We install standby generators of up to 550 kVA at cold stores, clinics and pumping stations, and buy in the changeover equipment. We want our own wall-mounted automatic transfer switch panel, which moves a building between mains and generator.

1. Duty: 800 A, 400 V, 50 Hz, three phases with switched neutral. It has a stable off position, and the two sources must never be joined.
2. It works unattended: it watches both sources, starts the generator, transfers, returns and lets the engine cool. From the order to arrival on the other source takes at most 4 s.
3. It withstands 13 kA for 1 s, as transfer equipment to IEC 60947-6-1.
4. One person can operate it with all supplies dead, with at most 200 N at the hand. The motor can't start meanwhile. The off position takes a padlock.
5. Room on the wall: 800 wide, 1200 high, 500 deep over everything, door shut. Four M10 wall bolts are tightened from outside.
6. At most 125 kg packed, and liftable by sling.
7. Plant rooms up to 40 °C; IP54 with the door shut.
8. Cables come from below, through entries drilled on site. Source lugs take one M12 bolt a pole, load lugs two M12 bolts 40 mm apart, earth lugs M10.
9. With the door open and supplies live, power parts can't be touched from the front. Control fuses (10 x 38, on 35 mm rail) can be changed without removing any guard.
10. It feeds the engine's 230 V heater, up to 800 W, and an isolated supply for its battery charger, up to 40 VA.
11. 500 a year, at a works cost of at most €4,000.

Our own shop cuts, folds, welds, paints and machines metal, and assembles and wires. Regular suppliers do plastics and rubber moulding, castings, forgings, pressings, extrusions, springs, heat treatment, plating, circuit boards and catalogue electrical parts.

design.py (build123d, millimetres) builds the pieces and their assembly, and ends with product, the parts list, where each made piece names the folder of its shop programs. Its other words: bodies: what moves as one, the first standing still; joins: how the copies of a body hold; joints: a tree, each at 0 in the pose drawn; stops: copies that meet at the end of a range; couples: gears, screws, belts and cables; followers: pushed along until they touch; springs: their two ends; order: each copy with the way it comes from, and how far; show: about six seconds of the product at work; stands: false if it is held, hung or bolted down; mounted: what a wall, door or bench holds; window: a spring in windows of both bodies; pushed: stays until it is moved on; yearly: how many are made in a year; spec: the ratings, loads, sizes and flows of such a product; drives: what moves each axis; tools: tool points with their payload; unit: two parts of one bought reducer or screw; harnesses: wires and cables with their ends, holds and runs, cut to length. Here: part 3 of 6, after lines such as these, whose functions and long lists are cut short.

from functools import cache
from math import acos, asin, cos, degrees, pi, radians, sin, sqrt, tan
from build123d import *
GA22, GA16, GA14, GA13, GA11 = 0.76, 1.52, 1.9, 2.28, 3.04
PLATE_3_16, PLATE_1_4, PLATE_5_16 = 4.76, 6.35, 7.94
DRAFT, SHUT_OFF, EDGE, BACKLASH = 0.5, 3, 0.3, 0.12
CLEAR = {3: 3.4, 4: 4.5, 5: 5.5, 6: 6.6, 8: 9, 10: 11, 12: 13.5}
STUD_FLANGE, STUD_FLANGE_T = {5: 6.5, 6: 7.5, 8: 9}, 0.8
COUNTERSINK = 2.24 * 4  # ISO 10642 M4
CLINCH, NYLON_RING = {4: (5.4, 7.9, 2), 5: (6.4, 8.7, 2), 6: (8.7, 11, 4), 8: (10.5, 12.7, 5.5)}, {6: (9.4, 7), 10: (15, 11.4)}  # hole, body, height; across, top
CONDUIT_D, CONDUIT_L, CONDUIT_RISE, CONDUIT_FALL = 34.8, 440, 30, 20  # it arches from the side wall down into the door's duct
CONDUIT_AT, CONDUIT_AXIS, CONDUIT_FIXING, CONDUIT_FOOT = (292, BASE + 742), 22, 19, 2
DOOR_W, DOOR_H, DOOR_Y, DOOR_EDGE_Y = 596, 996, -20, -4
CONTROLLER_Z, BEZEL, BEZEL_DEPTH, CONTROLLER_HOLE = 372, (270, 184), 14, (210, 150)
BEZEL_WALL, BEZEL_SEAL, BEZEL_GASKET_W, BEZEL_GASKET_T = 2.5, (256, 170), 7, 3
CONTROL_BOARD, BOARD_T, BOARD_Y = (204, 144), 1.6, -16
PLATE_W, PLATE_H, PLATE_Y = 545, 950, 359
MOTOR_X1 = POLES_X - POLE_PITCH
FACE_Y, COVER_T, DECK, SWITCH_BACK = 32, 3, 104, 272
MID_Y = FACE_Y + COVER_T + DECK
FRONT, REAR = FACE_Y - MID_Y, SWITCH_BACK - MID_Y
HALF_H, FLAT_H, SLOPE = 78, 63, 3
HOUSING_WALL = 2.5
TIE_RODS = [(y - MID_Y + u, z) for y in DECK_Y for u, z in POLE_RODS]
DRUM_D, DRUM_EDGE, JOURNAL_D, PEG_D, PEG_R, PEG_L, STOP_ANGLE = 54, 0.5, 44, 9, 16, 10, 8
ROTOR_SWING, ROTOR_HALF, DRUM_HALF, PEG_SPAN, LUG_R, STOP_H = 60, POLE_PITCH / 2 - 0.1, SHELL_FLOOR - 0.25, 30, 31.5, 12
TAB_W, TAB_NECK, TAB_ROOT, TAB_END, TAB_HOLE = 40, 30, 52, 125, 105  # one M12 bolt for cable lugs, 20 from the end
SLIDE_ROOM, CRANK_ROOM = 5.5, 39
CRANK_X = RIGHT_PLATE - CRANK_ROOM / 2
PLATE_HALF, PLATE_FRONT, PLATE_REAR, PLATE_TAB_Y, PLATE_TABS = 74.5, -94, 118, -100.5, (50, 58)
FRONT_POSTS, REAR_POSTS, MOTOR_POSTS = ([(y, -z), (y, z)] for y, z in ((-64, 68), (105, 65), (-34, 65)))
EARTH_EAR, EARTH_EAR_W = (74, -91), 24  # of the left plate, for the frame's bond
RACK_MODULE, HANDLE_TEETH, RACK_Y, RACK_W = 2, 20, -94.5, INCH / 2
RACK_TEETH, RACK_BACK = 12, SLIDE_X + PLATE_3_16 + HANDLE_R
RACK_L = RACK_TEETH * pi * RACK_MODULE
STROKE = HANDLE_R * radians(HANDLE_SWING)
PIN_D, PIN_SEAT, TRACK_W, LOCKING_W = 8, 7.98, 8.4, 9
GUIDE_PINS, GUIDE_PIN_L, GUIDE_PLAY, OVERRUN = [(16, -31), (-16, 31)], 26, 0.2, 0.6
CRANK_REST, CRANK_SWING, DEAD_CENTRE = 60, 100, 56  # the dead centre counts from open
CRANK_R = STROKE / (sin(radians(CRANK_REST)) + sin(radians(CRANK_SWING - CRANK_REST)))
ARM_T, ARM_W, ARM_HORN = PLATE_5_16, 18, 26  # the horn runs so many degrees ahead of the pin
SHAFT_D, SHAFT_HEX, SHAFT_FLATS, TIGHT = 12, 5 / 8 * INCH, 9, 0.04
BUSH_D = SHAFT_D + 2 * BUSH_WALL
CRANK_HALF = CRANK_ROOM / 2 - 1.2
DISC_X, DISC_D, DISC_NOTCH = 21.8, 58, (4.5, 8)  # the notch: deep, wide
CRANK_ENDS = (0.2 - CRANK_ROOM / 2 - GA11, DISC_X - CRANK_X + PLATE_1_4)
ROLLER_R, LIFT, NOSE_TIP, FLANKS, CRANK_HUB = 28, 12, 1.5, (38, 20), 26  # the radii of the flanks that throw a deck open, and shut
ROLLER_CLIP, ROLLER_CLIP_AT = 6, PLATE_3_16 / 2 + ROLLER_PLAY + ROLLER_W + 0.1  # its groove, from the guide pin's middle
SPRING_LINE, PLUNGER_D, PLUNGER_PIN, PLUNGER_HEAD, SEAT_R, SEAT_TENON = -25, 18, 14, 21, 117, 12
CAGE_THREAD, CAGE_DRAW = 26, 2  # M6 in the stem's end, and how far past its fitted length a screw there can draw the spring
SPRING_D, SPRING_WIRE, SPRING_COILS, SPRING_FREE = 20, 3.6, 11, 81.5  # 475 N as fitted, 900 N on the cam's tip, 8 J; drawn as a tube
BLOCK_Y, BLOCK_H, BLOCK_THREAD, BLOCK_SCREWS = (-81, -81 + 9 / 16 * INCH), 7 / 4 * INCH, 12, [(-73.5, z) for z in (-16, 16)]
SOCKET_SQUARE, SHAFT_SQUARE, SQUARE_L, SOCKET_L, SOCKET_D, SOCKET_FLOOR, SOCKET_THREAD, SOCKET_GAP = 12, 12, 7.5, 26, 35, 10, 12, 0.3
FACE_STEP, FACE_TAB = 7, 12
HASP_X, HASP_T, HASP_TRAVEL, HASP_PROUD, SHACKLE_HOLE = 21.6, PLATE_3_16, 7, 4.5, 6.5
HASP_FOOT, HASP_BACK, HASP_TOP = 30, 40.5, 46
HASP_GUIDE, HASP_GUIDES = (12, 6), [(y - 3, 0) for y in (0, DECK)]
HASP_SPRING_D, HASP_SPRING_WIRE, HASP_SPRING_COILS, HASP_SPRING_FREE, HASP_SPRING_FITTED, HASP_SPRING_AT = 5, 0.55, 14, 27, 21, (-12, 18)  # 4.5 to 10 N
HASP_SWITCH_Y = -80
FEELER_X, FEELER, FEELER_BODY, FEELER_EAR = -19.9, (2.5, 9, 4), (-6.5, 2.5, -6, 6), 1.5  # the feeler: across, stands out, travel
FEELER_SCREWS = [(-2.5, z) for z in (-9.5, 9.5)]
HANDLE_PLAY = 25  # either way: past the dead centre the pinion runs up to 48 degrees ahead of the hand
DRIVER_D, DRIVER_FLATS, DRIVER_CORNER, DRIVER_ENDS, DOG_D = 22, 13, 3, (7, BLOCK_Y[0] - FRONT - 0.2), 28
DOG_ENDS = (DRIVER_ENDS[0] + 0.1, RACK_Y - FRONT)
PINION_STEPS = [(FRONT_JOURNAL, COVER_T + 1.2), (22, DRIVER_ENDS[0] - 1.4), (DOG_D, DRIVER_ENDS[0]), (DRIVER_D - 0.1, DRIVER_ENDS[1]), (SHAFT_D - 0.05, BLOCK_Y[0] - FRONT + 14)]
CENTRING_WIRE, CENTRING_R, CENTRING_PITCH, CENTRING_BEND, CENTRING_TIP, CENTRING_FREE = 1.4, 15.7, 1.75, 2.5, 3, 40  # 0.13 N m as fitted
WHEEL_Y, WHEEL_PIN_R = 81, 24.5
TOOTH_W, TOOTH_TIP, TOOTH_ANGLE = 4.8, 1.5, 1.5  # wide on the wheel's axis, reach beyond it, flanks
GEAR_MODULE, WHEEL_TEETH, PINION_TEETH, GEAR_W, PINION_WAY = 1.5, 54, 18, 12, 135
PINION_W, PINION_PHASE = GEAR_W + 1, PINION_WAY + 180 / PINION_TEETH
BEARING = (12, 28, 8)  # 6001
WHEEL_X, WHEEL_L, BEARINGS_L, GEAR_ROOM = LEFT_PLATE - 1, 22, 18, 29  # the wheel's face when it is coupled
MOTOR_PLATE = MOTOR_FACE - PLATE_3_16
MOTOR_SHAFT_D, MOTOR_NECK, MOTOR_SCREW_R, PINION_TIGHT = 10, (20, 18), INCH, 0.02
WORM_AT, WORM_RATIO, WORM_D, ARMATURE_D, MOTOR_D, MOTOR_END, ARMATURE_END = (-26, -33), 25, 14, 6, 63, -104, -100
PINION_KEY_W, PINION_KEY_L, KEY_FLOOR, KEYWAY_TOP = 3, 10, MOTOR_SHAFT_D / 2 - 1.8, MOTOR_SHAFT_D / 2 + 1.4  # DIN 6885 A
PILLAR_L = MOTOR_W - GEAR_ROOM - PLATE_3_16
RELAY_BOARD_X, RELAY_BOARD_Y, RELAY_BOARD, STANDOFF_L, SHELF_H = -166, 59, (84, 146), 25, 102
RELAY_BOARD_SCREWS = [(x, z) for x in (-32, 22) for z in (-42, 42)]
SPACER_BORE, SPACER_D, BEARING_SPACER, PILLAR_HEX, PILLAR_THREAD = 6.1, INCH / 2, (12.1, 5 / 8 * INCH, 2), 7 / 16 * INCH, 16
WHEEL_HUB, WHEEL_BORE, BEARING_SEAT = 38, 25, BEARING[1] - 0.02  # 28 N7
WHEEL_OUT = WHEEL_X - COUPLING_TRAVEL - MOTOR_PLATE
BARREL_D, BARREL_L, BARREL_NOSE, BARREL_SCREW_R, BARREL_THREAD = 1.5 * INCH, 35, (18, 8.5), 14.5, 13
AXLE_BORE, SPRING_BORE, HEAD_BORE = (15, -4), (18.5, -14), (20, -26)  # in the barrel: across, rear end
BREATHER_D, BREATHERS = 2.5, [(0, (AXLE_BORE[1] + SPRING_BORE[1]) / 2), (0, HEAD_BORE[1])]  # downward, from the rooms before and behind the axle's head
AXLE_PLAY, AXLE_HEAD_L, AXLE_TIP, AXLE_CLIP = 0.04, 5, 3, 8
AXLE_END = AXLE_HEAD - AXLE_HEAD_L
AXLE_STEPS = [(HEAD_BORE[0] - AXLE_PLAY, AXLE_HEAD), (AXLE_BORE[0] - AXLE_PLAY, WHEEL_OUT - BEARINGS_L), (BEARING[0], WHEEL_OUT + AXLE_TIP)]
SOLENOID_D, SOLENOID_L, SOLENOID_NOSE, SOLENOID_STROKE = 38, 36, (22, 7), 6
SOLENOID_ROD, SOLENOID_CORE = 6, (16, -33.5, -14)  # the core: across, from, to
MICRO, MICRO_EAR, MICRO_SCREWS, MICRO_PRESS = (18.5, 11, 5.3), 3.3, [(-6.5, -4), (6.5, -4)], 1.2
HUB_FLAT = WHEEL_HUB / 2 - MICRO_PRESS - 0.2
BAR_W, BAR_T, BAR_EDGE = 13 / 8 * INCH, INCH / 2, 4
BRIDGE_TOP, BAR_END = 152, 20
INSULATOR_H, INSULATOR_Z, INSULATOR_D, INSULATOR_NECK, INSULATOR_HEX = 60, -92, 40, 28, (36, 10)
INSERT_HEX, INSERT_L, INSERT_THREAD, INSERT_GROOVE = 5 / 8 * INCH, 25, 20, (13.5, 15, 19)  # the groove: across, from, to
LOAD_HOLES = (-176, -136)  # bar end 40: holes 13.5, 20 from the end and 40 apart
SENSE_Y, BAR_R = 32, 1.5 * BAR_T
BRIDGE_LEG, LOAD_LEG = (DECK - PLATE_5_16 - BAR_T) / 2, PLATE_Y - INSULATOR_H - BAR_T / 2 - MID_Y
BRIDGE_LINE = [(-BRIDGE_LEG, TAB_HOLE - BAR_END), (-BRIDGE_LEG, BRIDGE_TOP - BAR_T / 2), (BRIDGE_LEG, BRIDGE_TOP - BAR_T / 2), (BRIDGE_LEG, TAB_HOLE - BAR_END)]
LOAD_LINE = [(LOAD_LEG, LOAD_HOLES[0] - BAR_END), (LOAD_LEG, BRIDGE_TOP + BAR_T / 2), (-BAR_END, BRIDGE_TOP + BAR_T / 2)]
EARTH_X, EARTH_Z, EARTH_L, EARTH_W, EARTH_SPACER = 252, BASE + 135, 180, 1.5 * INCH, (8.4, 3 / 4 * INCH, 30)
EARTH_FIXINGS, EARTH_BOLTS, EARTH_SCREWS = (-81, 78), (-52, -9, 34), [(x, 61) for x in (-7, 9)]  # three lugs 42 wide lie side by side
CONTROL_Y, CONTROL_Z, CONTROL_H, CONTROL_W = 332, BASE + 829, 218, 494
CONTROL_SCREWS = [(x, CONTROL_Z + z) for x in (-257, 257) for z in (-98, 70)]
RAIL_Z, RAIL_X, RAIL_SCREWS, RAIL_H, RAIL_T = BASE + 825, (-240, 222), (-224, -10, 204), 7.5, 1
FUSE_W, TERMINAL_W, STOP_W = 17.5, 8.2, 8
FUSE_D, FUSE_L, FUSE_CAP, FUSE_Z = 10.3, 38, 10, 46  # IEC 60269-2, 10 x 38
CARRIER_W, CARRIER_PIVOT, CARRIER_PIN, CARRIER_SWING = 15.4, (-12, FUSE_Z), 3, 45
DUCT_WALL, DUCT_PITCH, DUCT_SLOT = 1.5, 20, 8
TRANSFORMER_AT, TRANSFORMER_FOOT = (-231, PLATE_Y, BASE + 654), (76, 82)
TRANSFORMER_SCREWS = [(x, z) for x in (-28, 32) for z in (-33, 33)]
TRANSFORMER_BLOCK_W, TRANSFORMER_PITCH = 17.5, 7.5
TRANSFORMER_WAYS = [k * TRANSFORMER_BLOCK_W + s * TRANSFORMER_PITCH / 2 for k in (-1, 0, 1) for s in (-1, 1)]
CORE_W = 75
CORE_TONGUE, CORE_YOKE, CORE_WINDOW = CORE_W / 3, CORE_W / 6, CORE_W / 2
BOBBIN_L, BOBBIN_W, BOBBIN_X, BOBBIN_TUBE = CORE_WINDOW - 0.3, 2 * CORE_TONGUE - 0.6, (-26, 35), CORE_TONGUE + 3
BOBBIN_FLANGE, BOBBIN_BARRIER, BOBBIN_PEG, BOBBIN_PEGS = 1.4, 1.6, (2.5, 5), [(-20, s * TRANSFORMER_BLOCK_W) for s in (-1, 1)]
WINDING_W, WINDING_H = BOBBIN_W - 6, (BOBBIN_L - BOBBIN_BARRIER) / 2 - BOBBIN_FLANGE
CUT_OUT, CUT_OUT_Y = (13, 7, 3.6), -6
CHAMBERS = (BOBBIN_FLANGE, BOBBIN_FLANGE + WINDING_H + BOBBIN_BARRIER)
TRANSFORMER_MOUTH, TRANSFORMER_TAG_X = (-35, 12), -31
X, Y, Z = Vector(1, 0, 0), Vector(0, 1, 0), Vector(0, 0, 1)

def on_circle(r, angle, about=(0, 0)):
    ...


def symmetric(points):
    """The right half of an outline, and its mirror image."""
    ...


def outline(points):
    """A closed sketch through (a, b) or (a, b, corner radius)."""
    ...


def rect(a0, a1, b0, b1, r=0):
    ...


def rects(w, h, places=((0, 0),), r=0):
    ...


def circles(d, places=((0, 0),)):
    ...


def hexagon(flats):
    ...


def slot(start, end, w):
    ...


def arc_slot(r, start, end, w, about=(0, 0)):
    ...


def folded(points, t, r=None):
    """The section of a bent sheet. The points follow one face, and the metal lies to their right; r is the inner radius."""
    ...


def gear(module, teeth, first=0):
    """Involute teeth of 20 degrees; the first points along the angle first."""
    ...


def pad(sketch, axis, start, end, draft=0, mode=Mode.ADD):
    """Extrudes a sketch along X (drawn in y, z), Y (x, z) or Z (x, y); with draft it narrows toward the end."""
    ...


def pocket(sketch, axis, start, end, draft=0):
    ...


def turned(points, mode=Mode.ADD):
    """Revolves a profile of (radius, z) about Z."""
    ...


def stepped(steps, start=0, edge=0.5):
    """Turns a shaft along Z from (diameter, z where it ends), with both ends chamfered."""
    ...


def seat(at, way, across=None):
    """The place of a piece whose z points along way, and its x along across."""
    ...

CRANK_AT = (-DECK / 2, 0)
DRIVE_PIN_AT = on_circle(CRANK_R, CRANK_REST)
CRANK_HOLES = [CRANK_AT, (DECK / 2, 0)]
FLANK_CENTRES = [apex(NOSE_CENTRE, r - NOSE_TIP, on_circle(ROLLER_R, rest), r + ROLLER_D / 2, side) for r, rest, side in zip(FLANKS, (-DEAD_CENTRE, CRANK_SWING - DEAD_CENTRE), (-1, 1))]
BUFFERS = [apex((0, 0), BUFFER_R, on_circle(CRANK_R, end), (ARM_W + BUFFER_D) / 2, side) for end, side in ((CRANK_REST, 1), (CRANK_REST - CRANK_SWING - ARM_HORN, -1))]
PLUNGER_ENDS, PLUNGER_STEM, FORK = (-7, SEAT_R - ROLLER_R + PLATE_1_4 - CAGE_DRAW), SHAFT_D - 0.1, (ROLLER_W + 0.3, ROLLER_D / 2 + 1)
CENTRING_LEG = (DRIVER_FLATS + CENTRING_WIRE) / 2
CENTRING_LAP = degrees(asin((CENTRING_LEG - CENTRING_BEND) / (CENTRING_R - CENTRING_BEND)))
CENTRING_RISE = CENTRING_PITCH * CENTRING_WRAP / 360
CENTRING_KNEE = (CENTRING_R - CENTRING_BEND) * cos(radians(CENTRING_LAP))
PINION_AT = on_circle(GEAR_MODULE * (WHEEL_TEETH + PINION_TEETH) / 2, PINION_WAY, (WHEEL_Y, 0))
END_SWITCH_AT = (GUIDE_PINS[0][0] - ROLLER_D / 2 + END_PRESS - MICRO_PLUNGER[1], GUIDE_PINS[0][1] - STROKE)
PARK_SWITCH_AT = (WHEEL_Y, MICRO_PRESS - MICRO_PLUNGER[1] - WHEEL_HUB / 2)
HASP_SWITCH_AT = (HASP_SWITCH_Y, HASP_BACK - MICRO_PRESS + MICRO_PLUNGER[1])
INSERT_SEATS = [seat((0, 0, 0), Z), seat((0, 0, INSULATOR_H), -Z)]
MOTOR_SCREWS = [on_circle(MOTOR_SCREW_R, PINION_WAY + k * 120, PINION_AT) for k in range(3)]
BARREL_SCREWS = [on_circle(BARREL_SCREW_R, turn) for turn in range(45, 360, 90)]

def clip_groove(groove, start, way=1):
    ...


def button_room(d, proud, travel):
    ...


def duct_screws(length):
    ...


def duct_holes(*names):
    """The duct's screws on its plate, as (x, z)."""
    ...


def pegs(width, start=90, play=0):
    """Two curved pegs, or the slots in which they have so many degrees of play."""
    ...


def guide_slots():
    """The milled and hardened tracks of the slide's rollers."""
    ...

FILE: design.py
def make_left_plate():
    with BuildPart() as part:
        pad(rect(PLATE_FRONT, PLATE_REAR, -PLATE_HALF, PLATE_HALF, 4), X, 0, GA11)
        pad(Pos(EARTH_EAR) * rect(-EARTH_EAR_W / 2, EARTH_EAR_W / 2, -EARTH_EAR_W / 2, EARTH_EAR_W, 5), X, 0, GA11)
        pocket(circles(CLINCH[8][0], [EARTH_EAR]), X, 0, GA11)
        pocket(guide_slots(), X, 0, GA11)
        pocket(circles(2 * WHEEL_PIN_R + PIN_D + 3, [(WHEEL_Y, 0)]), X, 0, GA11)
        pocket(circles(6.2, FRONT_POSTS + REAR_POSTS), X, 0, GA11)
        pocket(circles(6, MOTOR_POSTS), X, 0, GA11)
        for turn in (0, 180):
            pocket(Rot(0, 0, turn) * Pos(END_SWITCH_AT) * Rot(0, 0, -90) * circles(3, MICRO_SCREWS), X, 0, GA11)
    return part.part


def crank_seats(outside):
    """What the two plates beside the cranks have in common; the block's screws are sunk in the face that looks toward outside."""
    pocket(circles(BUSH_D, CRANK_HOLES), X, 0, GA11)
    for turn, at in zip((0, 180), CRANK_HOLES):
        line, pin = Pos(at) * Rot(0, 0, SPRING_LINE + turn), ROLLER_R + PLUNGER_PIN
        pocket(line * slot((pin - 0.5, 0), (pin + LIFT + 0.5, 0), TRACK_W), X, 0, GA11)
        pocket(line * rect(SEAT_R - 0.45, SEAT_R + PLATE_1_4, -SEAT_TENON / 2 - 0.2, SEAT_TENON / 2 + 0.2), X, 0, GA11)
        pocket(Pos(at) * Rot(0, 0, turn) * circles(PIN_SEAT if outside.X > 0 else PIN_D + 0.1, BUFFERS), X, 0, GA11)
    pocket(circles(6.2, FRONT_POSTS + REAR_POSTS), X, 0, GA11)
    with Locations(*[seat((max(outside.X, 0) * GA11, y, z), outside) for y, z in BLOCK_SCREWS]):
        CounterSinkHole(CLEAR[4] / 2, COUNTERSINK / 2, GA11, 90)


def make_middle_plate():
    past = degrees(OVERRUN / CRANK_R)
    with BuildPart() as part:
        pad(rect(BLOCK_Y[0], PLATE_REAR, -PLATE_HALF, PLATE_HALF, 4), X, 0, GA11)
        pocket(guide_slots(), X, 0, GA11)
        crank_seats(-X)
        for turn, at in zip((0, 180), CRANK_HOLES):  # the cranks' pins run clear of these slots' ends
            pocket(arc_slot(CRANK_R, turn + CRANK_REST - CRANK_SWING - past, turn + CRANK_REST + past, PIN_D + 1, at), X, 0, GA11)
    return part.part


def make_right_plate():
    """Of its two front tabs, the upper lets the hasp's leads pass and the lower carries a tie rod's nut."""
    upper, lower = ([(PLATE_REAR, PLATE_HALF, 4), (PLATE_FRONT, PLATE_HALF, 4), (PLATE_FRONT, end, 1.5), (PLATE_TAB_Y, end, 3), (PLATE_TAB_Y, 20, 3), (BLOCK_Y[0], 20, 3)] for end in PLATE_TABS)
    with BuildPart() as part:
        pad(outline(upper + [(y, -z, r) for y, z, r in reversed(lower)]), X, 0, GA11)
        crank_seats(X)
        pocket(circles(CLINCH[6][0], TIE_RODS), X, 0, GA11)
        pocket(Pos(HASP_SWITCH_AT) * Rot(0, 0, 180) * circles(3, MICRO_SCREWS), X, 0, GA11)
    return part.part


def make_cam_slide():
    """The wheel's pin works on its three teeth. Each L-shaped track drives its crank with the short leg, and locks it open with the long one,
    which ends short of the driving wall."""
    body, edge, tongue, rack = DECK / 2, 43, 15, RACK_Y + RACK_W + 2
    flank = lambda y, at, side, r: (y, at + side * (TOOTH_W / 2 + (WHEEL_Y - y) * tan(radians(TOOTH_ANGLE))), r)
    tip = WHEEL_Y + TOOTH_TIP
    teeth = [p for at in (-STROKE, 0, STROKE) for p in (flank(body, at, -1, 2.5), flank(tip, at, -1, 1.5), flank(tip, at, 1, 1.5), flank(body, at, 1, 2.5))]
    half = [(body, edge, 2), (-body, edge, 3), (-body, tongue, 5), (rack, tongue, 5), (rack, edge - 1, 2), (RACK_Y, edge - 1, 2)]
    y, z = on_circle(CRANK_R, CRANK_REST, CRANK_AT)
    with BuildPart() as part:
        pad(outline(teeth + half + [(a, -b, r) for a, b, r in reversed(half)]), X, 0, PLATE_3_16)
        for turn in (Rot(0, 0, 0), Rot(0, 0, 180)):
            pocket(turn * slot((y - 0.4, z), (CRANK_AT[0] + CRANK_R + 0.5, z), TRACK_W), X, 0, PLATE_3_16)
            pocket(turn * slot((y, z - 0.35), (y, z - STROKE - OVERRUN), LOCKING_W), X, 0, PLATE_3_16)
        pocket(circles(PIN_SEAT, GUIDE_PINS), X, 0, PLATE_3_16)
    return part.part


@cache
def make_guide_pin():
    """Pressed through the slide. Each end is the race of a roller, with a groove for its clip."""
    with BuildPart() as part:
        stepped([(PIN_D, GUIDE_PIN_L / 2)], -GUIDE_PIN_L / 2, EDGE)
        for way in (-1, 1):
            clip_groove(ROLLER_CLIP, way * ROLLER_CLIP_AT, way)
    return part.part


def make_rack():
    """x = 0 is its pitch line."""
    pitch, slope = pi * RACK_MODULE, tan(radians(20))
    gap = lambda x: pitch / 4 + BACKLASH / 2 + x * slope
    root, tip = -1.25 * RACK_MODULE, RACK_MODULE
    with BuildPart() as part:
        pad(rect(RACK_BACK, tip, -RACK_L / 2, RACK_L / 2), Y, 0, RACK_W)
        for k in range(RACK_TEETH + 1):
            z = k * pitch - RACK_L / 2
            pocket(outline([(root, z - gap(root)), (tip, z - gap(tip)), (tip, z + gap(tip)), (root, z + gap(root))]), Y, 0, RACK_W)
    return part.part


def driver_section():
    with BuildSketch() as sketch:
        add(circles(PINION_STEPS[-2][0]) & rects(DOG_D, DRIVER_FLATS))
        fillet(sketch.vertices().filter_by(lambda corner: abs(corner.Y) > 1), DRIVER_CORNER)
    return sketch.sketch


def make_pinion_shaft():
    """z runs back from the switch's face. Two flats make a driver of the length that carries the pinion."""
    with BuildPart() as part:
        stepped(PINION_STEPS, -SQUARE_L)
        pocket(rects(DOG_D, DOG_D) - driver_section(), Z, *DRIVER_ENDS)
        pocket(rects(20, 20) - rects(SHAFT_SQUARE, SHAFT_SQUARE), Z, -SQUARE_L, 0)
        pocket(circles(4), Z, -SQUARE_L, SOCKET_THREAD - SQUARE_L)
    return part.part


def make_handle_pinion():
    """The driver swings in its waisted bore. Two dogs as wide as the driver carry the centring spring."""
    with BuildSketch() as bore:
        with Locations(Rot(0, 0, -HANDLE_PLAY), Rot(0, 0, HANDLE_PLAY)):
            Rectangle(DOG_D, DRIVER_FLATS)
        Circle(DRIVER_D / 2, mode=Mode.INTERSECT)
        fillet(bore.vertices().filter_by(lambda corner: abs(corner.Y) > 1), DRIVER_CORNER)
    with BuildPart() as part:
        pad(gear(RACK_MODULE, HANDLE_TEETH), Z, DOG_ENDS[1], DRIVER_ENDS[1])
        pad(circles(DOG_D) & rects(2 * DOG_D, DRIVER_FLATS), Z, *DOG_ENDS)
        pocket(bore.sketch, Z, *DRIVER_ENDS)
    return part.part


def make_centring_spring():
    """Its legs pinch the driver and a dog together, so that the socket's pointer shows where the switch stands."""
    with BuildPart() as part:
        with BuildLine():
            add(Rot(0, 0, -CENTRING_LAP) * Edge.make_helix(CENTRING_PITCH, CENTRING_RISE, CENTRING_R, (0, 0, -CENTRING_RISE / 2)))
            for s in (-1, 1):
                z = s * CENTRING_RISE / 2
                leg = Line((CENTRING_TIP, s * CENTRING_LEG, z), (CENTRING_KNEE, s * CENTRING_LEG, z))
                TangentArc(leg @ 1, (*on_circle(CENTRING_R, s * CENTRING_LAP), z), tangent=X)
        with BuildSketch(Plane(leg @ 0, z_dir=X)):
            Circle(CENTRING_WIRE / 2)
        sweep(is_frenet=True)
    return part.part


def make_bearing_block():
    half = CRANK_ROOM / 2
    with BuildPart() as part:
        pad(rects(CRANK_ROOM, BLOCK_H), Y, *BLOCK_Y)
        pocket(circles(SHAFT_D, [(-CRANK_X, 0)]), Y, *BLOCK_Y)
        for s in (-1, 1):
            pocket(circles(4, BLOCK_SCREWS), X, s * half, s * (half - BLOCK_THREAD))
    return part.part


def make_handle_socket():
    """z points out of the face. The pointer stands upright at 0, to the left at I and to the right at II; the nose and the curved rib guide the handle's hub."""
    foot = SOCKET_GAP
    with BuildPart() as part:
        pad(circles(SOCKET_D), Z, foot, 2.5, DRAFT)
        pad(circles(22.4), Z, 2.5, SOCKET_L, 1)
        pad(slot((0, 0), (-12, 0), 10.4), Z, 2.5, SOCKET_L - 4, 1)
        pad(circles(24, [(1.5, 3)]), Z, 2.5, 9, 1)
        pad(outline(symmetric([(3.2, 9), (0.7, SOCKET_D / 2 - 0.8, 0.5)])), Z, 2.5, SOCKET_L - 8, 1)
        fillet(part.faces().filter_by_position(Axis.Z, 2.4, 2.6)[0].inner_wires()[0].edges(), 0.6)
        pocket(arc_slot(12.8, 25, 68, 2), Z, 9, 3, 2)
        pocket(rects(SOCKET_SQUARE + 0.4, SOCKET_SQUARE + 0.4, r=0.8), Z, SOCKET_L, SOCKET_FLOOR, DRAFT)
        pocket(rects(SHAFT_SQUARE + 0.25, SHAFT_SQUARE + 0.25, r=0.6), Z, foot, SQUARE_L, DRAFT)
        pocket(slot((-10.5, 0), (-12, 0), 5), Z, foot, SOCKET_L - 7, 1)
        pocket(slot((-0.5, 9.4), (0.5, 9.4), 3), Z, foot, SOCKET_FLOOR, 2)
        for floor in (3, SOCKET_FLOOR, SOCKET_L - 7):
            fillet(part.faces().filter_by(Axis.Z).filter_by_position(Axis.Z, floor - 0.1, floor + 0.1).edges(), 0.5)
        Hole(CLEAR[4] / 2)
    return part.part


@cache
def make_crank_shaft():
    start, end = CRANK_ENDS
    with BuildPart() as part:
        stepped([(SHAFT_D, end)], start)
        pad(hexagon(SHAFT_HEX), Z, -CRANK_HALF, CRANK_HALF)
        pocket(rects(20, 20) - rects(SHAFT_FLATS + TIGHT, 16), Z, end - PLATE_1_4, end)
    return part.part


@cache
def make_crank_arm():
    """The eye round its pin strikes one buffer when the deck opens, and the horn the other when it shuts."""
    horn = CRANK_REST - ARM_HORN
    with BuildPart() as part:
        pad(circles(CRANK_HUB) + slot((0, 0), DRIVE_PIN_AT, ARM_W) + slot((0, 0), on_circle(CRANK_R, horn), ARM_W) + slot(DRIVE_PIN_AT, on_circle(CRANK_R, horn), ARM_W), X, 0, ARM_T)
        pocket(hexagon(SHAFT_HEX - TIGHT), X, 0, ARM_T)
        pocket(circles(PIN_SEAT, [DRIVE_PIN_AT]), X, 0, ARM_T)
    return part.part


@cache
def make_snap_cam():
    """A pointed arch: once its tip has passed the roller, the spring throws it on to the other buffer.
    The steep flank presses the blades home with 8.7 N m; the gentle one lets the crank start easily."""
    with BuildSketch() as nose:
        add(circles(2 * FLANKS[0], FLANK_CENTRES[:1]) & circles(2 * FLANKS[1], FLANK_CENTRES[1:]) & Rot(0, 0, -25) * rect(0, 2 * ROLLER_R, 0.5 - CRANK_HUB / 2, ROLLER_R))
        fillet(nose.vertices().sort_by(Axis.Y)[0], 6)
        fillet(nose.vertices().sort_by(Axis.X)[-1], NOSE_TIP)
        Circle(CRANK_HUB / 2)
        fillet(nose.vertices().filter_by(lambda corner: abs(Vector(corner).length - CRANK_HUB / 2) < 0.01), 6)
    with BuildPart() as part:
        pad(Rot(0, 0, SPRING_LINE + DEAD_CENTRE) * nose.sketch, X, -PLATE_1_4 / 2, PLATE_1_4 / 2)
        pocket(hexagon(SHAFT_HEX - TIGHT), X, -PLATE_1_4, PLATE_1_4)
    return part.part


@cache
def make_plunger():
    """A fork for the roller at z = 0, and a stem that guides the spring. An M6 screw and washer in its end cage the spring until the plates are shut."""
    start, end = PLUNGER_ENDS
    with BuildPart() as part:
        stepped([(PLUNGER_D, PLUNGER_HEAD), (PLUNGER_STEM, end)], start)
        pocket(rects(FORK[0], 2 * PLUNGER_D), Z, start, FORK[1])
        pocket(circles(PIN_SEAT, [(0, 0), (0, PLUNGER_PIN)]), X, -PLUNGER_D, PLUNGER_D)
        pocket(circles(6), Z, end, end - CAGE_THREAD)
    return part.part


@cache
def make_abutment():
    with BuildPart() as part:
        pad(rects(CRANK_ROOM - 0.3, SPRING_D + 2) + rects(CRANK_ROOM + 2 * GA11 - 0.4, SEAT_TENON), Z, 0, PLATE_1_4)
        Hole(SHAFT_D / 2 + 0.1)
    return part.part


@cache
def make_drive_disc():
    """Its slots give 40 degrees of lost motion. The spring takes over while the closing blades are 6.5 off the knives, and while the
    opening ones still have most of their overlap. A notch takes the hasp when the deck is open."""
    with BuildPart() as part:
        pad(circles(DISC_D) - rects(2 * DISC_NOTCH[0], DISC_NOTCH[1], [(s * DISC_D / 2, 0) for s in (-1, 1)], 1), X, 0, PLATE_1_4)
        pocket(circles(SHAFT_D - TIGHT) & rects(SHAFT_FLATS, 16), X, 0, PLATE_1_4)
        pocket(pegs(PEG_D + 0.5, 90.7 + ROTOR_SWING, CRANK_SWING - ROTOR_SWING - 1.4), X, 0, PLATE_1_4)
    return part.part


def make_hasp():
    """It pulls out only at 0, where a tooth enters each drive disc; a padlock in its nose keeps it there. The dip in its back lets a microswitch go."""
    nose, half, dip = FRONT - HASP_PROUD, DISC_NOTCH[1] / 2 - 0.8, HASP_SWITCH_Y + 1
    tip = CRANK_AT[0] + DISC_D / 2 - DISC_NOTCH[0] + HASP_TRAVEL + 0.2
    face = tip + DISC_NOTCH[0] + 0.5
    tooth = [(face, HASP_FOOT, 3), (face, half), (tip, half, 1), (tip, -half, 1), (face, -half), (face, -10, 2)]
    blocks = [*tooth, (21, -10, 2), (21, HASP_FOOT, 3), *[(y + DECK, *more) for y, *more in tooth], (PLATE_REAR + 0.5, -10, 2), (PLATE_REAR + 0.5, HASP_BACK, 3)]
    back = [(dip + 14, HASP_BACK), (dip + 10, HASP_BACK - 2), (dip + 4, HASP_BACK - 2), (dip, HASP_BACK), (PLATE_FRONT - 1, HASP_BACK, 1), (PLATE_FRONT - 1, HASP_TOP, 2)]
    (guide_l, guide_w), (spring_y, spring_z) = HASP_GUIDE, HASP_SPRING_AT
    with BuildPart() as part:
        pad(outline([(nose, HASP_FOOT, 2), *blocks, *back, (nose, HASP_TOP, 5)]), X, 0, HASP_T)
        pocket(circles(SHACKLE_HOLE, [(FRONT + HASP_TRAVEL / 2, (HASP_FOOT + HASP_TOP) / 2)]), X, 0, HASP_T)
        pocket(Pos(HASP_TRAVEL / 2, 0) * rects(guide_l + HASP_TRAVEL, guide_w + 0.3, HASP_GUIDES), X, 0, HASP_T)
        pocket(rects(2 * HASP_SPRING_FITTED, HASP_SPRING_D + 0.6, [(spring_y, spring_z)]), X, 0, HASP_T)
    return part.part


def make_handle_switch():
    """z = 0 lies on the back of the mechanism's cover, through which its feeler reaches under the handle's hub."""
    boss = COVER_T - FACE_STEP
    with BuildPart() as part:
        pad(rect(*FEELER_BODY), Z, 0, -8)
        pad(slot(*FEELER_SCREWS, 5), Z, boss, boss - FEELER_EAR)
        pocket(circles(2.4, FEELER_SCREWS), Z, boss, boss - FEELER_EAR)
        add(button_room(*FEELER), mode=Mode.SUBTRACT)
    return part.part


# ---------------------------------------------------------------- motor drive


def make_motor_plate():
    """Its edges centre the motor's housing."""
    inset = HOUSING_WALL + 0.2
    with BuildPart() as part:
        pad(rect(MOTOR_POSTS[0][0] - 8, REAR - inset, inset - HALF_H, HALF_H - inset, 4), X, 0, PLATE_3_16)
        pocket(circles(6.4, MOTOR_POSTS + REAR_POSTS), X, 0, PLATE_3_16)
        pocket(circles(BARREL_NOSE[0], [(WHEEL_Y, 0)]), X, 0, PLATE_3_16)
        with Locations(*[seat((PLATE_3_16, WHEEL_Y + y, z), X) for y, z in BARREL_SCREWS]):
            CounterSinkHole(CLEAR[4] / 2, COUNTERSINK / 2, PLATE_3_16, 90)
        pocket(circles(32.2, [PINION_AT]), X, 0, PLATE_3_16)
        pocket(circles(CLEAR[5], MOTOR_SCREWS), X, 0, PLATE_3_16)
        pocket(Pos(PARK_SWITCH_AT) * circles(3, MICRO_SCREWS), X, 0, PLATE_3_16)
    return part.part


def make_pin_wheel():
    """z = 0 is the face that carries the pin. The flat on the hub lets a microswitch go when the wheel is at rest."""
    with BuildPart() as part:
        pad(gear(GEAR_MODULE, WHEEL_TEETH, PINION_WAY), Z, 0, -GEAR_W)
        pad(circles(WHEEL_HUB) & rect(-WHEEL_HUB, WHEEL_HUB, -HUB_FLAT, WHEEL_HUB), Z, -GEAR_W, -WHEEL_L)
        Hole(WHEEL_BORE / 2)
        for face, floor in ((0, -BEARING[2]), (-WHEEL_L, BEARING[2] - BEARINGS_L)):
            pocket(circles(BEARING_SEAT), Z, face, floor)
        pocket(circles(PIN_SEAT, [(WHEEL_PIN_R, 0)]), Z, 0, -GEAR_W)
    return part.part


def make_wheel_axle():
    """It slides in the barrel on its shank and on its head, which the solenoid presses against a step."""
    with BuildPart() as part:
        stepped(AXLE_STEPS, AXLE_END)
        clip_groove(AXLE_CLIP, WHEEL_OUT)
    return part.part

def make_axle_barrel():
    """Its nose centres it in the motor plate, and the solenoid is screwed into its rear end."""
    nose, tip = BARREL_NOSE
    with BuildPart() as part:
        stepped([(BARREL_D, 0), (nose - AXLE_PLAY, tip)], -BARREL_L, EDGE)
        Hole(AXLE_BORE[0] / 2)
        for d, floor in ((SPRING_BORE[0], AXLE_BORE[1]), (HEAD_BORE[0], SPRING_BORE[1]), (SOLENOID_NOSE[0], HEAD_BORE[1])):
            pocket(circles(d), Z, -BARREL_L, floor)
        pocket(circles(4, BARREL_SCREWS), Z, 0, -BARREL_THREAD)
        pocket(circles(BREATHER_D, BREATHERS), Y, 0, -BARREL_D / 2)
    return part.part


def make_solenoid_case():
    """z = 0 is the shoulder behind its threaded nose."""
    core, start, end = SOLENOID_CORE
    with BuildPart() as part:
        stepped([(SOLENOID_D, 0), SOLENOID_NOSE], -SOLENOID_L)
        pocket(circles(core + 0.1), Z, start, end + SOLENOID_STROKE)
        pocket(circles(SOLENOID_ROD + 0.1), Z, end, SOLENOID_NOSE[1])
    return part.part


def make_solenoid_plunger():
    core, start, end = SOLENOID_CORE
    with BuildPart() as part:
        stepped([(core, end), (SOLENOID_ROD, BARREL_L + AXLE_END)], start)
    return part.part


def key_outline(width, z=0):
    half = (PINION_KEY_L - PINION_KEY_W) / 2
    return slot((0, z - half), (0, z + half), width)


def make_pinion_key():
    with BuildPart() as part:
        pad(key_outline(PINION_KEY_W), X, 0, PINION_KEY_W)
    return part.part


def make_motor_pinion():
    with BuildPart() as part:
        pad(gear(GEAR_MODULE, PINION_TEETH, PINION_PHASE), Z, 0, -PINION_W)
        Hole((MOTOR_SHAFT_D - PINION_TIGHT) / 2)
        pocket(rect(0, KEYWAY_TOP, -PINION_KEY_W / 2, PINION_KEY_W / 2), Z, 0, -PINION_W)
    return part.part


def make_gearmotor_case():
    """z = 0 is its mounting face; the motor hangs below the worm box."""
    with BuildPart() as part:
        pad(circles(64), Z, 0, -48)
        pad(circles(32), Z, 0, 3)
        pad(circles(MOTOR_NECK[0]), Z, 0, MOTOR_NECK[1])
        pad(circles(30, [WORM_AT]), Y, 22, -32)
        pad(circles(MOTOR_D, [WORM_AT]), Y, -24, MOTOR_END)
        pocket(circles(MOTOR_SHAFT_D + 0.1), Z, 3, WORM_AT[1])
        pocket(circles(-2 * WORM_AT[0] - WORM_D + 1), Z, WORM_AT[1] + 5.1, WORM_AT[1] - 5.1)
        pocket(circles(ARMATURE_D + 0.1, [WORM_AT]), Y, 0, ARMATURE_END - 0.1)
        pocket(circles(WORM_D + 1, [WORM_AT]), Y, 10.1, -10.1)
        pocket(circles(5, [on_circle(MOTOR_SCREW_R, PINION_WAY + k * 120) for k in range(3)]), Z, 0, -12)
    return part.part


def make_gearmotor_worm():
    """On the armature's shaft."""
    with BuildPart() as part:
        pad(circles(WORM_D), Z, 10, -10)
        pad(circles(ARMATURE_D), Z, 0, ARMATURE_END)
    return part.part


def make_gearmotor_shaft():
    end = WHEEL_X - MOTOR_PLATE
    with BuildPart() as part:
        pad(circles(MOTOR_SHAFT_D), Z, WORM_AT[1], end)
        pad(circles(-2 * WORM_AT[0] - WORM_D - 0.4), Z, WORM_AT[1] + 5, WORM_AT[1] - 5)
        pocket(key_outline(PINION_KEY_W - PINION_TIGHT, end - PINION_W / 2), X, KEY_FLOOR, MOTOR_SHAFT_D)
    return part.part


@cache
def make_pillar():
    with BuildPart() as part:
        pad(hexagon(PILLAR_HEX), Z, 0, PILLAR_L)
        pocket(circles(6), Z, 0, PILLAR_THREAD)
        pocket(circles(6), Z, PILLAR_L, PILLAR_L - PILLAR_THREAD)
    return part.part


def make_board_bracket():
    """x = 0 lies on the left plate."""
    shelf, board = RELAY_BOARD_Y + STANDOFF_L - MID_Y, RELAY_BOARD_X - MOTOR_X1
    with BuildPart() as part:
        pad(folded([(board - 32, shelf), (0, shelf), (0, FRONT_POSTS[0][0] - 9)], GA16), Z, -SHELF_H / 2, SHELF_H / 2)
        pad(rect(FRONT_POSTS[0][0] - 9, shelf - 2 * GA16, -PLATE_HALF, PLATE_HALF), X, -GA16, 0)
        pocket(circles(CLEAR[6], FRONT_POSTS), X, -GA16, 0)
        pocket(circles(7.1, [(board - x, z) for x, z in RELAY_BOARD_SCREWS]), Y, shelf - GA16, shelf)
    return part.part


def make_relay_board():
    with BuildPart() as part:
        pad(rects(*RELAY_BOARD, r=2), Z, 0, BOARD_T)
        with Locations(*RELAY_BOARD_SCREWS):
            Hole(2.15)
    return part.part


# ---------------------------------------------------------------- bars


def bent_bar(points):
    """Sweeps the round-edged bar along a line of (y, z) that starts upward."""
    with BuildLine(Plane.YZ, mode=Mode.PRIVATE) as path:
        FilletPolyline(points, radius=BAR_R)
    sweep(Pos(0, *points[0]) * rects(BAR_W, BAR_T, r=BAR_EDGE), path.wire())


@cache
def make_bridge():
    with BuildPart() as part:
        bent_bar(BRIDGE_LINE)
        pocket(circles(CLEAR[12], [(0, TAB_HOLE)]), Y, -DECK, DECK)
        pocket(circles(CLEAR[12]), Z, BRIDGE_TOP - BAR_T, BRIDGE_TOP)
    return part.part


@cache
def make_load_bar():
    """From the bridge over the rear deck and down behind the switch."""
    with BuildPart() as part:
        bent_bar(LOAD_LINE)
        pocket(circles(CLEAR[12]) + circles(5, [(0, SENSE_Y)]), Z, BRIDGE_TOP, BRIDGE_TOP + BAR_T)
        pocket(circles(CLEAR[12], [(0, z) for z in LOAD_HOLES]) + circles(CLEAR[10], [(0, INSULATOR_Z)]), Y, LOAD_LEG - BAR_T, LOAD_LEG + BAR_T)
    return part.part


@cache
def make_insulator_insert():
    """z = 0 is its outer face. The hexagon keeps it from turning in the resin, and the groove from pulling out."""
    groove, start, end = INSERT_GROOVE
    with BuildPart(mode=Mode.PRIVATE) as part:
        pad(hexagon(INSERT_HEX), Z, 0, INSERT_L)
        turned([(0, 0), (INSERT_HEX / 2 + 2, 0), (INSERT_HEX / 2 + 2, INSERT_L - 3), (INSERT_HEX / 2 - 1, INSERT_L), (0, INSERT_L)], Mode.INTERSECT)
        pocket(circles(2 * INSERT_HEX) - circles(groove), Z, start, end)
        pocket(circles(10), Z, 0, INSERT_THREAD)
    return part.part


@cache
def make_insulator():
    """A ribbed post of cast resin for 1000 V, with a hexagon for the spanner."""
    rim, neck, (flats, h) = INSULATOR_D / 2, INSULATOR_NECK / 2, INSULATOR_HEX
    half = [(0, 0), (rim, 0, 1), (rim, 7, 1.5), (neck, 8, 2), (neck, 13, 2), (rim, 14, 1.5), (rim, 18, 1.5), (neck, 19, 2), (neck, 24, 2), (flats / 2 - 1, (INSULATOR_H - h) / 2)]
    with BuildPart() as part:
        turned(half + [(r, INSULATOR_H - z, *more) for r, z, *more in reversed(half)])
        pad(hexagon(flats), Z, (INSULATOR_H - h) / 2, (INSULATOR_H + h) / 2)
        add([at * make_insulator_insert() for at in INSERT_SEATS], mode=Mode.SUBTRACT)
        pocket(circles(10), Z, 0, INSERT_THREAD)
        pocket(circles(10), Z, INSULATOR_H, INSULATOR_H - INSERT_THREAD)
    return part.part


def make_earth_bar():
    with BuildPart() as part:
        pad(rects(EARTH_W, EARTH_L), Y, 0, PLATE_1_4)
        pocket(circles(CLEAR[8], [(0, z) for z in EARTH_FIXINGS]), Y, 0, PLATE_1_4)
        pocket(circles(CLEAR[10], [(0, z) for z in EARTH_BOLTS]), Y, 0, PLATE_1_4)
        pocket(circles(5, EARTH_SCREWS), Y, 0, PLATE_1_4)
    return part.part


# ---------------------------------------------------------------- controls


def control_plate_holes():
    return duct_holes("Top", "Lower", "Link") + [(x, RAIL_Z) for x in RAIL_SCREWS]


def make_control_plate():
    flange, down = PLATE_Y - CONTROL_Y - GA13, Pos(0, -CONTROL_Z)
    with BuildPart() as part:
        pad(folded(symmetric([(PLATE_W / 2, flange), (CONTROL_W / 2, flange), (CONTROL_W / 2, 0)]), GA13), Z, -CONTROL_H / 2, CONTROL_H / 2)
        pocket(down * circles(CLEAR[6], CONTROL_SCREWS), Y, flange, flange + GA13)
        pocket(down * circles(CLINCH[5][0], control_plate_holes()), Y, 0, GA13)
    return part.part


def make_din_rail():
    """EN 60715, 35 x 7.5; z = 0 is the front of its lips."""
    with BuildPart() as part:
        pad(folded(symmetric([(-17.5, 0), (-12.5, 0), (-12.5, RAIL_T - RAIL_H)]), RAIL_T, 0.5), X, *RAIL_X)
        for x in RAIL_SCREWS:
            pocket(slot((x - 4.85, 0), (x + 4.85, 0), 5.3), Z, -RAIL_H, 0)
    return part.part


def rail_device(half_profile, width):
    """A body of (y, z) along the rail, with the DIN foot: recess 35.2, and hooks 1.2 behind the lips."""
    pad(outline(symmetric([(half_profile[0][0], -4)] + half_profile)), X, -width / 2, width / 2)
    pocket(outline(symmetric([(17.6, -4), (16.3, -2), (16.3, -1.1), (17.6, -1.1), (17.6, 0)])), X, -width / 2, width / 2)


def clamp_screws(places, z, d=6):
    """Sunk, slotted terminal screws."""
    pocket(circles(d, places), Z, z, z - 3)
    pocket(rects(d - 1.5, 0.9, places), Z, z - 3, z - 4)


def wire_mouths(places, y, w=5):
    for s in (-1, 1):
        pocket(rects(w, 6, places), Y, s * y, s * (y - 2))


@cache
def make_fuse_holder():
    """The slope of its pocket stops the carrier when it is open."""
    with BuildPart() as part:
        rail_device([(39, 42, 1.5), (22.5, 44), (22.5, 54, 1)], FUSE_W - 0.1)
        pocket(outline([(-15.5, 36), (20.5, 36), (20.5, 54), (-33.5, 54)]), X, -CARRIER_W / 2 - 0.05, CARRIER_W / 2 + 0.05)
        pocket(circles(CARRIER_PIN + 0.1, [CARRIER_PIVOT]), X, -FUSE_W, FUSE_W)
        clamp_screws([(0, -31), (0, 31)], 44, 7)
        wire_mouths([(0, 22)], 39, 7)
    return part.part


@cache
def make_fuse_carrier():
    """It tips out, and the fuse drops in from above; two windows in its back leave the caps bare for the contacts."""
    with BuildPart() as part:
        pad(outline([(-21.5, 36.5, 9.5), (-2, 36.5), (19.5, 39.5), (19.5, 54), (16, 54), (13, 60), (-7, 62), (-8, 58), (-21.5, 58)]), X, -CARRIER_W / 2, CARRIER_W / 2)
        pad(circles(CARRIER_PIN, [CARRIER_PIVOT]), X, 0.15 - FUSE_W / 2, FUSE_W / 2 - 0.15)
        pocket(circles(FUSE_D + 0.1, [(0, FUSE_Z)]), Y, -FUSE_L / 2, FUSE_L)
        pocket(rects(FUSE_D + 1.5, FUSE_CAP - 3, [(0, s * (FUSE_L - FUSE_CAP) / 2) for s in (-1, 1)]), Z, 0, FUSE_Z)
    return part.part


@cache
def make_fuse_link():
    with BuildPart() as part:
        stepped([(FUSE_D, FUSE_CAP), (FUSE_D - 0.6, FUSE_L - FUSE_CAP), (FUSE_D, FUSE_L)])
    return part.part


CONTACTOR_POLES = (-15.6, -5.2, 5.2, 15.6)


def make_contactor_relay():
    with BuildPart() as part:
        rail_device([(40, 30), (35, 30), (35, 62, 1), (20, 62), (20, 70, 1)], 45)
        clamp_screws([(x, y) for x in CONTACTOR_POLES for y in (-27, 27)], 62, 7)
        wire_mouths([(x, 50) for x in CONTACTOR_POLES], 35)
        wire_mouths([(x, 20) for x in CONTACTOR_POLES[::3]], 40)
        pocket(rects(6, 8, [(x, -4) for x in CONTACTOR_POLES]), Z, 70, 67)
        pocket(rects(8, 3, [(x, 15) for x in CONTACTOR_POLES]), Z, 70, 69)
        pad(rect(-1, 20, -18, -11), Z, 70, 71)
    return part.part


def make_relay_socket():
    with BuildPart() as part:
        rail_device([(42, 22), (33, 22), (33, 36), (24, 36), (24, 48), (15.5, 48), (15.5, 24)], 15.8)
        for y, z in ((37.5, 22), (28.5, 36), (20, 48)):
            clamp_screws([(x, s * y) for x in (-4, 4) for s in (-1, 1)], z, 5)
        wire_mouths([(-4, 12), (4, 12)], 42, 4)
        pad(outline([(15.5, 48), (18, 48), (18, 64), (2, 64), (2, 56), (15.5, 56)]), X, -6, 6)  # the clip that holds and ejects the relay
    return part.part


def make_start_relay():
    with BuildPart() as part:
        pad(rects(12.6, 29, r=0.8), Z, 24, 56)
    return part.part


@cache
def make_rail_terminal():
    with BuildPart() as part:
        rail_device([(26, 24), (20, 28), (17, 40, 1)], TERMINAL_W - 0.1)
        clamp_screws([(0, -10), (0, 10)], 40, 5.5)
        pocket(rects(5, 3, [(0, -2.5), (0, 2.5)]), Z, 40, 34)
        wire_mouths([(0, 16)], 26)
    return part.part


@cache
def make_end_stop():
    with BuildPart() as part:
        rail_device([(23, 20), (18, 32, 1)], STOP_W)
        clamp_screws([(0, 0)], 32, 5)
    return part.part


def duct_slots(length):
    count = int(length // DUCT_PITCH) - 1
    return [(k - (count - 1) / 2) * DUCT_PITCH for k in range(count)]


def make_duct(length, width, height, off=0, gaps=()):
    """Slotted wiring duct along x, open toward z. Its screws lie off its middle by off, and a finger is broken out at each (x, side) of gaps."""
    w, top = width / 2, height - DUCT_WALL
    wall = [(w, 0), (w, top - 6), (w - 2, top - 4.5), (w - 2, top - 2.5), (w - 1.2, top - 2.5), (w - 1.2, top), (w - 3.4, top), (w - 3.4, top - 5.2), (w - DUCT_WALL, top - 6.7), (w - DUCT_WALL, DUCT_WALL)]
    with BuildPart() as part:
        pad(outline(symmetric(wall)), X, -length / 2, length / 2)
        pocket(rects(DUCT_SLOT, height - 20, [(x, height / 2 - 1) for x in duct_slots(length)]), Y, -w, w)
        for x, side in gaps:
            pocket(rects(DUCT_PITCH + DUCT_SLOT, height, [(x, height / 2 + 9)]), Y, 0, side * w)
        pocket(circles(CLEAR[6], [(x, off) for x in duct_screws(length)]), Z, 0, DUCT_WALL)
    return part.part


@cache
def make_duct_lid(length, width):
    """z = 0 is its face."""
    w, catch = width / 2, -DUCT_WALL - 2.5
    with BuildPart() as part:
        pad(outline(symmetric([(w, 0, 0.8), (w, catch - 1.8), (w - 1.1, catch - 1.8), (w - 1.8, catch), (w - 1.2, catch), (w - 1.2, -DUCT_WALL)])), X, -length / 2, length / 2)
    return part.part


@cache
def make_tie_mount():
    with BuildPart() as part:
        pad(rects(19, 19, r=1.5), Z, 0, 1.5)
        pad(rects(9, 9, r=1), Z, 1.5, 4.5)
        pocket(rect(-2.2, 2.2, 1.5, 3.3), Y, -5, 5)
    return part.part


@cache
def make_conduit_clamp():
    """Drawn shut round the conduit, which runs along x."""
    with BuildPart() as part:
        pad(rect(-CONDUIT_D / 2 - 1, CONDUIT_D / 2 + 1, 1, CONDUIT_AXIS + CONDUIT_D / 2 + 2.5, 15), X, -5, 5)
        pad(rect(-CONDUIT_FIXING - 7, 7, -8, 8, 3), Z, 0, CONDUIT_FOOT)
        pocket(circles(CONDUIT_D, [(0, CONDUIT_AXIS)]), X, -5, 5)
        pocket(circles(STUD_FLANGE[5] + 0.3, [(-CONDUIT_FIXING, 0)]), Z, 0, STUD_FLANGE_T + 0.2)
        pocket(circles(CLEAR[5], [(-CONDUIT_FIXING, 0)]), Z, 0, CONDUIT_FOOT)
    return part.part


# ---------------------------------------------------------------- transformer: z points away from the plate


def make_transformer_foot():
    with BuildPart() as part:
        pad(rects(*TRANSFORMER_FOOT, r=3), Z, 0, GA14)
        with Locations(*TRANSFORMER_SCREWS):
            Hole(CLEAR[4] / 2)
    return part.part


def make_transformer_core():
    """The stack of E sheets, which stands on its back. The yoke is bonded to its legs with epoxy."""
    with BuildPart() as part:
        pad(rects(CORE_TONGUE, CORE_W), Z, 0, CORE_YOKE + CORE_WINDOW)
        pocket(rects(CORE_TONGUE, CORE_YOKE, [(0, s * (CORE_TONGUE + CORE_YOKE) / 2) for s in (-1, 1)]), Z, CORE_YOKE, CORE_YOKE + CORE_WINDOW)
    return part.part


def make_transformer_yoke():
    with BuildPart() as part:
        pad(rects(CORE_TONGUE, CORE_W), Z, 0, CORE_YOKE)
    return part.part


def bobbin_bore():
    with BuildPart(mode=Mode.PRIVATE) as bore:
        pad(rects(CORE_TONGUE + 0.3, CORE_TONGUE + 0.3), Z, BOBBIN_L, 0, -DRAFT)
    return bore.part


def bobbin_spool():
    tube, side, (left, right), lean = BOBBIN_TUBE / 2, BOBBIN_W / 2, BOBBIN_X, tan(radians(1))
    corner, taper = tube * (1 - lean), side * lean
    flange = [(right - taper, -side, 2), (right, 0), (right - taper, side, 2), (left + taper, side, 2), (left, 0), (left + taper, -side, 2)]
    with BuildPart(mode=Mode.PRIVATE) as spool:
        pad(outline(flange), Z, 0, BOBBIN_L)
        for s in (-1, 1):
            pocket(rects(2 * CORE_W, WINDING_H, [(0, z + WINDING_H / 2) for z in CHAMBERS]), Y, 0, s * side, -DRAFT)
        pad(outline(symmetric([(corner, -tube, 1.5), (tube, 0), (corner, tube, 1.5)])), Z, 0, BOBBIN_L)
    return spool.part


def make_bobbin():
    """EI bobbin 75, with a barrier between primary and secondary. The terminals are pressed on its pegs."""
    peg_d, peg_l = BOBBIN_PEG
    with BuildPart() as part:
        add(bobbin_spool())
        add(bobbin_bore(), mode=Mode.SUBTRACT)
        pocket(rects(32, 3, [(BOBBIN_X[1], y) for y in range(-15, 16, 10)], 1.4), Z, BOBBIN_L, BOBBIN_L - 2 * BOBBIN_FLANGE, SHUT_OFF)
        pad(circles(peg_d + 0.1, BOBBIN_PEGS), Z, BOBBIN_L, BOBBIN_L + peg_l, DRAFT)
    return part.part


@cache
def make_winding():
    with BuildPart() as part:
        pad(rects(WINDING_W, WINDING_W, r=(WINDING_W - BOBBIN_TUBE) / 2 + 1.5) - rects(BOBBIN_TUBE, BOBBIN_TUBE, r=1.5), Z, 0, WINDING_H)
    return part.part


def make_thermal_cut_out():
    with BuildPart() as part:
        pad(rects(*CUT_OUT[:2], r=1), Z, 0, CUT_OUT[2])
    return part.part


def make_transformer_terminals():
    """z = 0 lies on the bobbin; the windings are soldered to the tags in its overhang."""
    (mouth, height), back, top = TRANSFORMER_MOUTH, -BOBBIN_TUBE / 2 + 1, 23
    with BuildPart() as part:
        pad(outline([(back, 0), (back, top - 4), (back - 5, top), (mouth, top, 1), (mouth, 0)]), Y, -1.5 * TRANSFORMER_BLOCK_W, 1.5 * TRANSFORMER_BLOCK_W)
        clamp_screws([(mouth + 9, y) for y in TRANSFORMER_WAYS], top, 4.5)
        pocket(rects(CORE_W, 1.5, [(mouth, s * TRANSFORMER_BLOCK_W / 2) for s in (-1, 1)]), Z, top, 4)
        pocket(rects(4, 5, [(y, height) for y in TRANSFORMER_WAYS]), X, mouth, mouth + 2)
        pocket(circles(BOBBIN_PEG[0], BOBBIN_PEGS), Z, 0, BOBBIN_PEG[1] + 0.5)
    return part.part


# ---------------------------------------------------------------- controller: z points into the cabinet from the door's face

BOARD_SEAT = BOARD_Y - DOOR_Y
BEZEL_FLOOR = BEZEL_WALL - BEZEL_DEPTH


def bezel_seal(width):
    w, h = BEZEL_SEAL
    return rects(w + width, h + width, r=6 + width / 2) - rects(w - width, h - width, r=6 - width / 2)
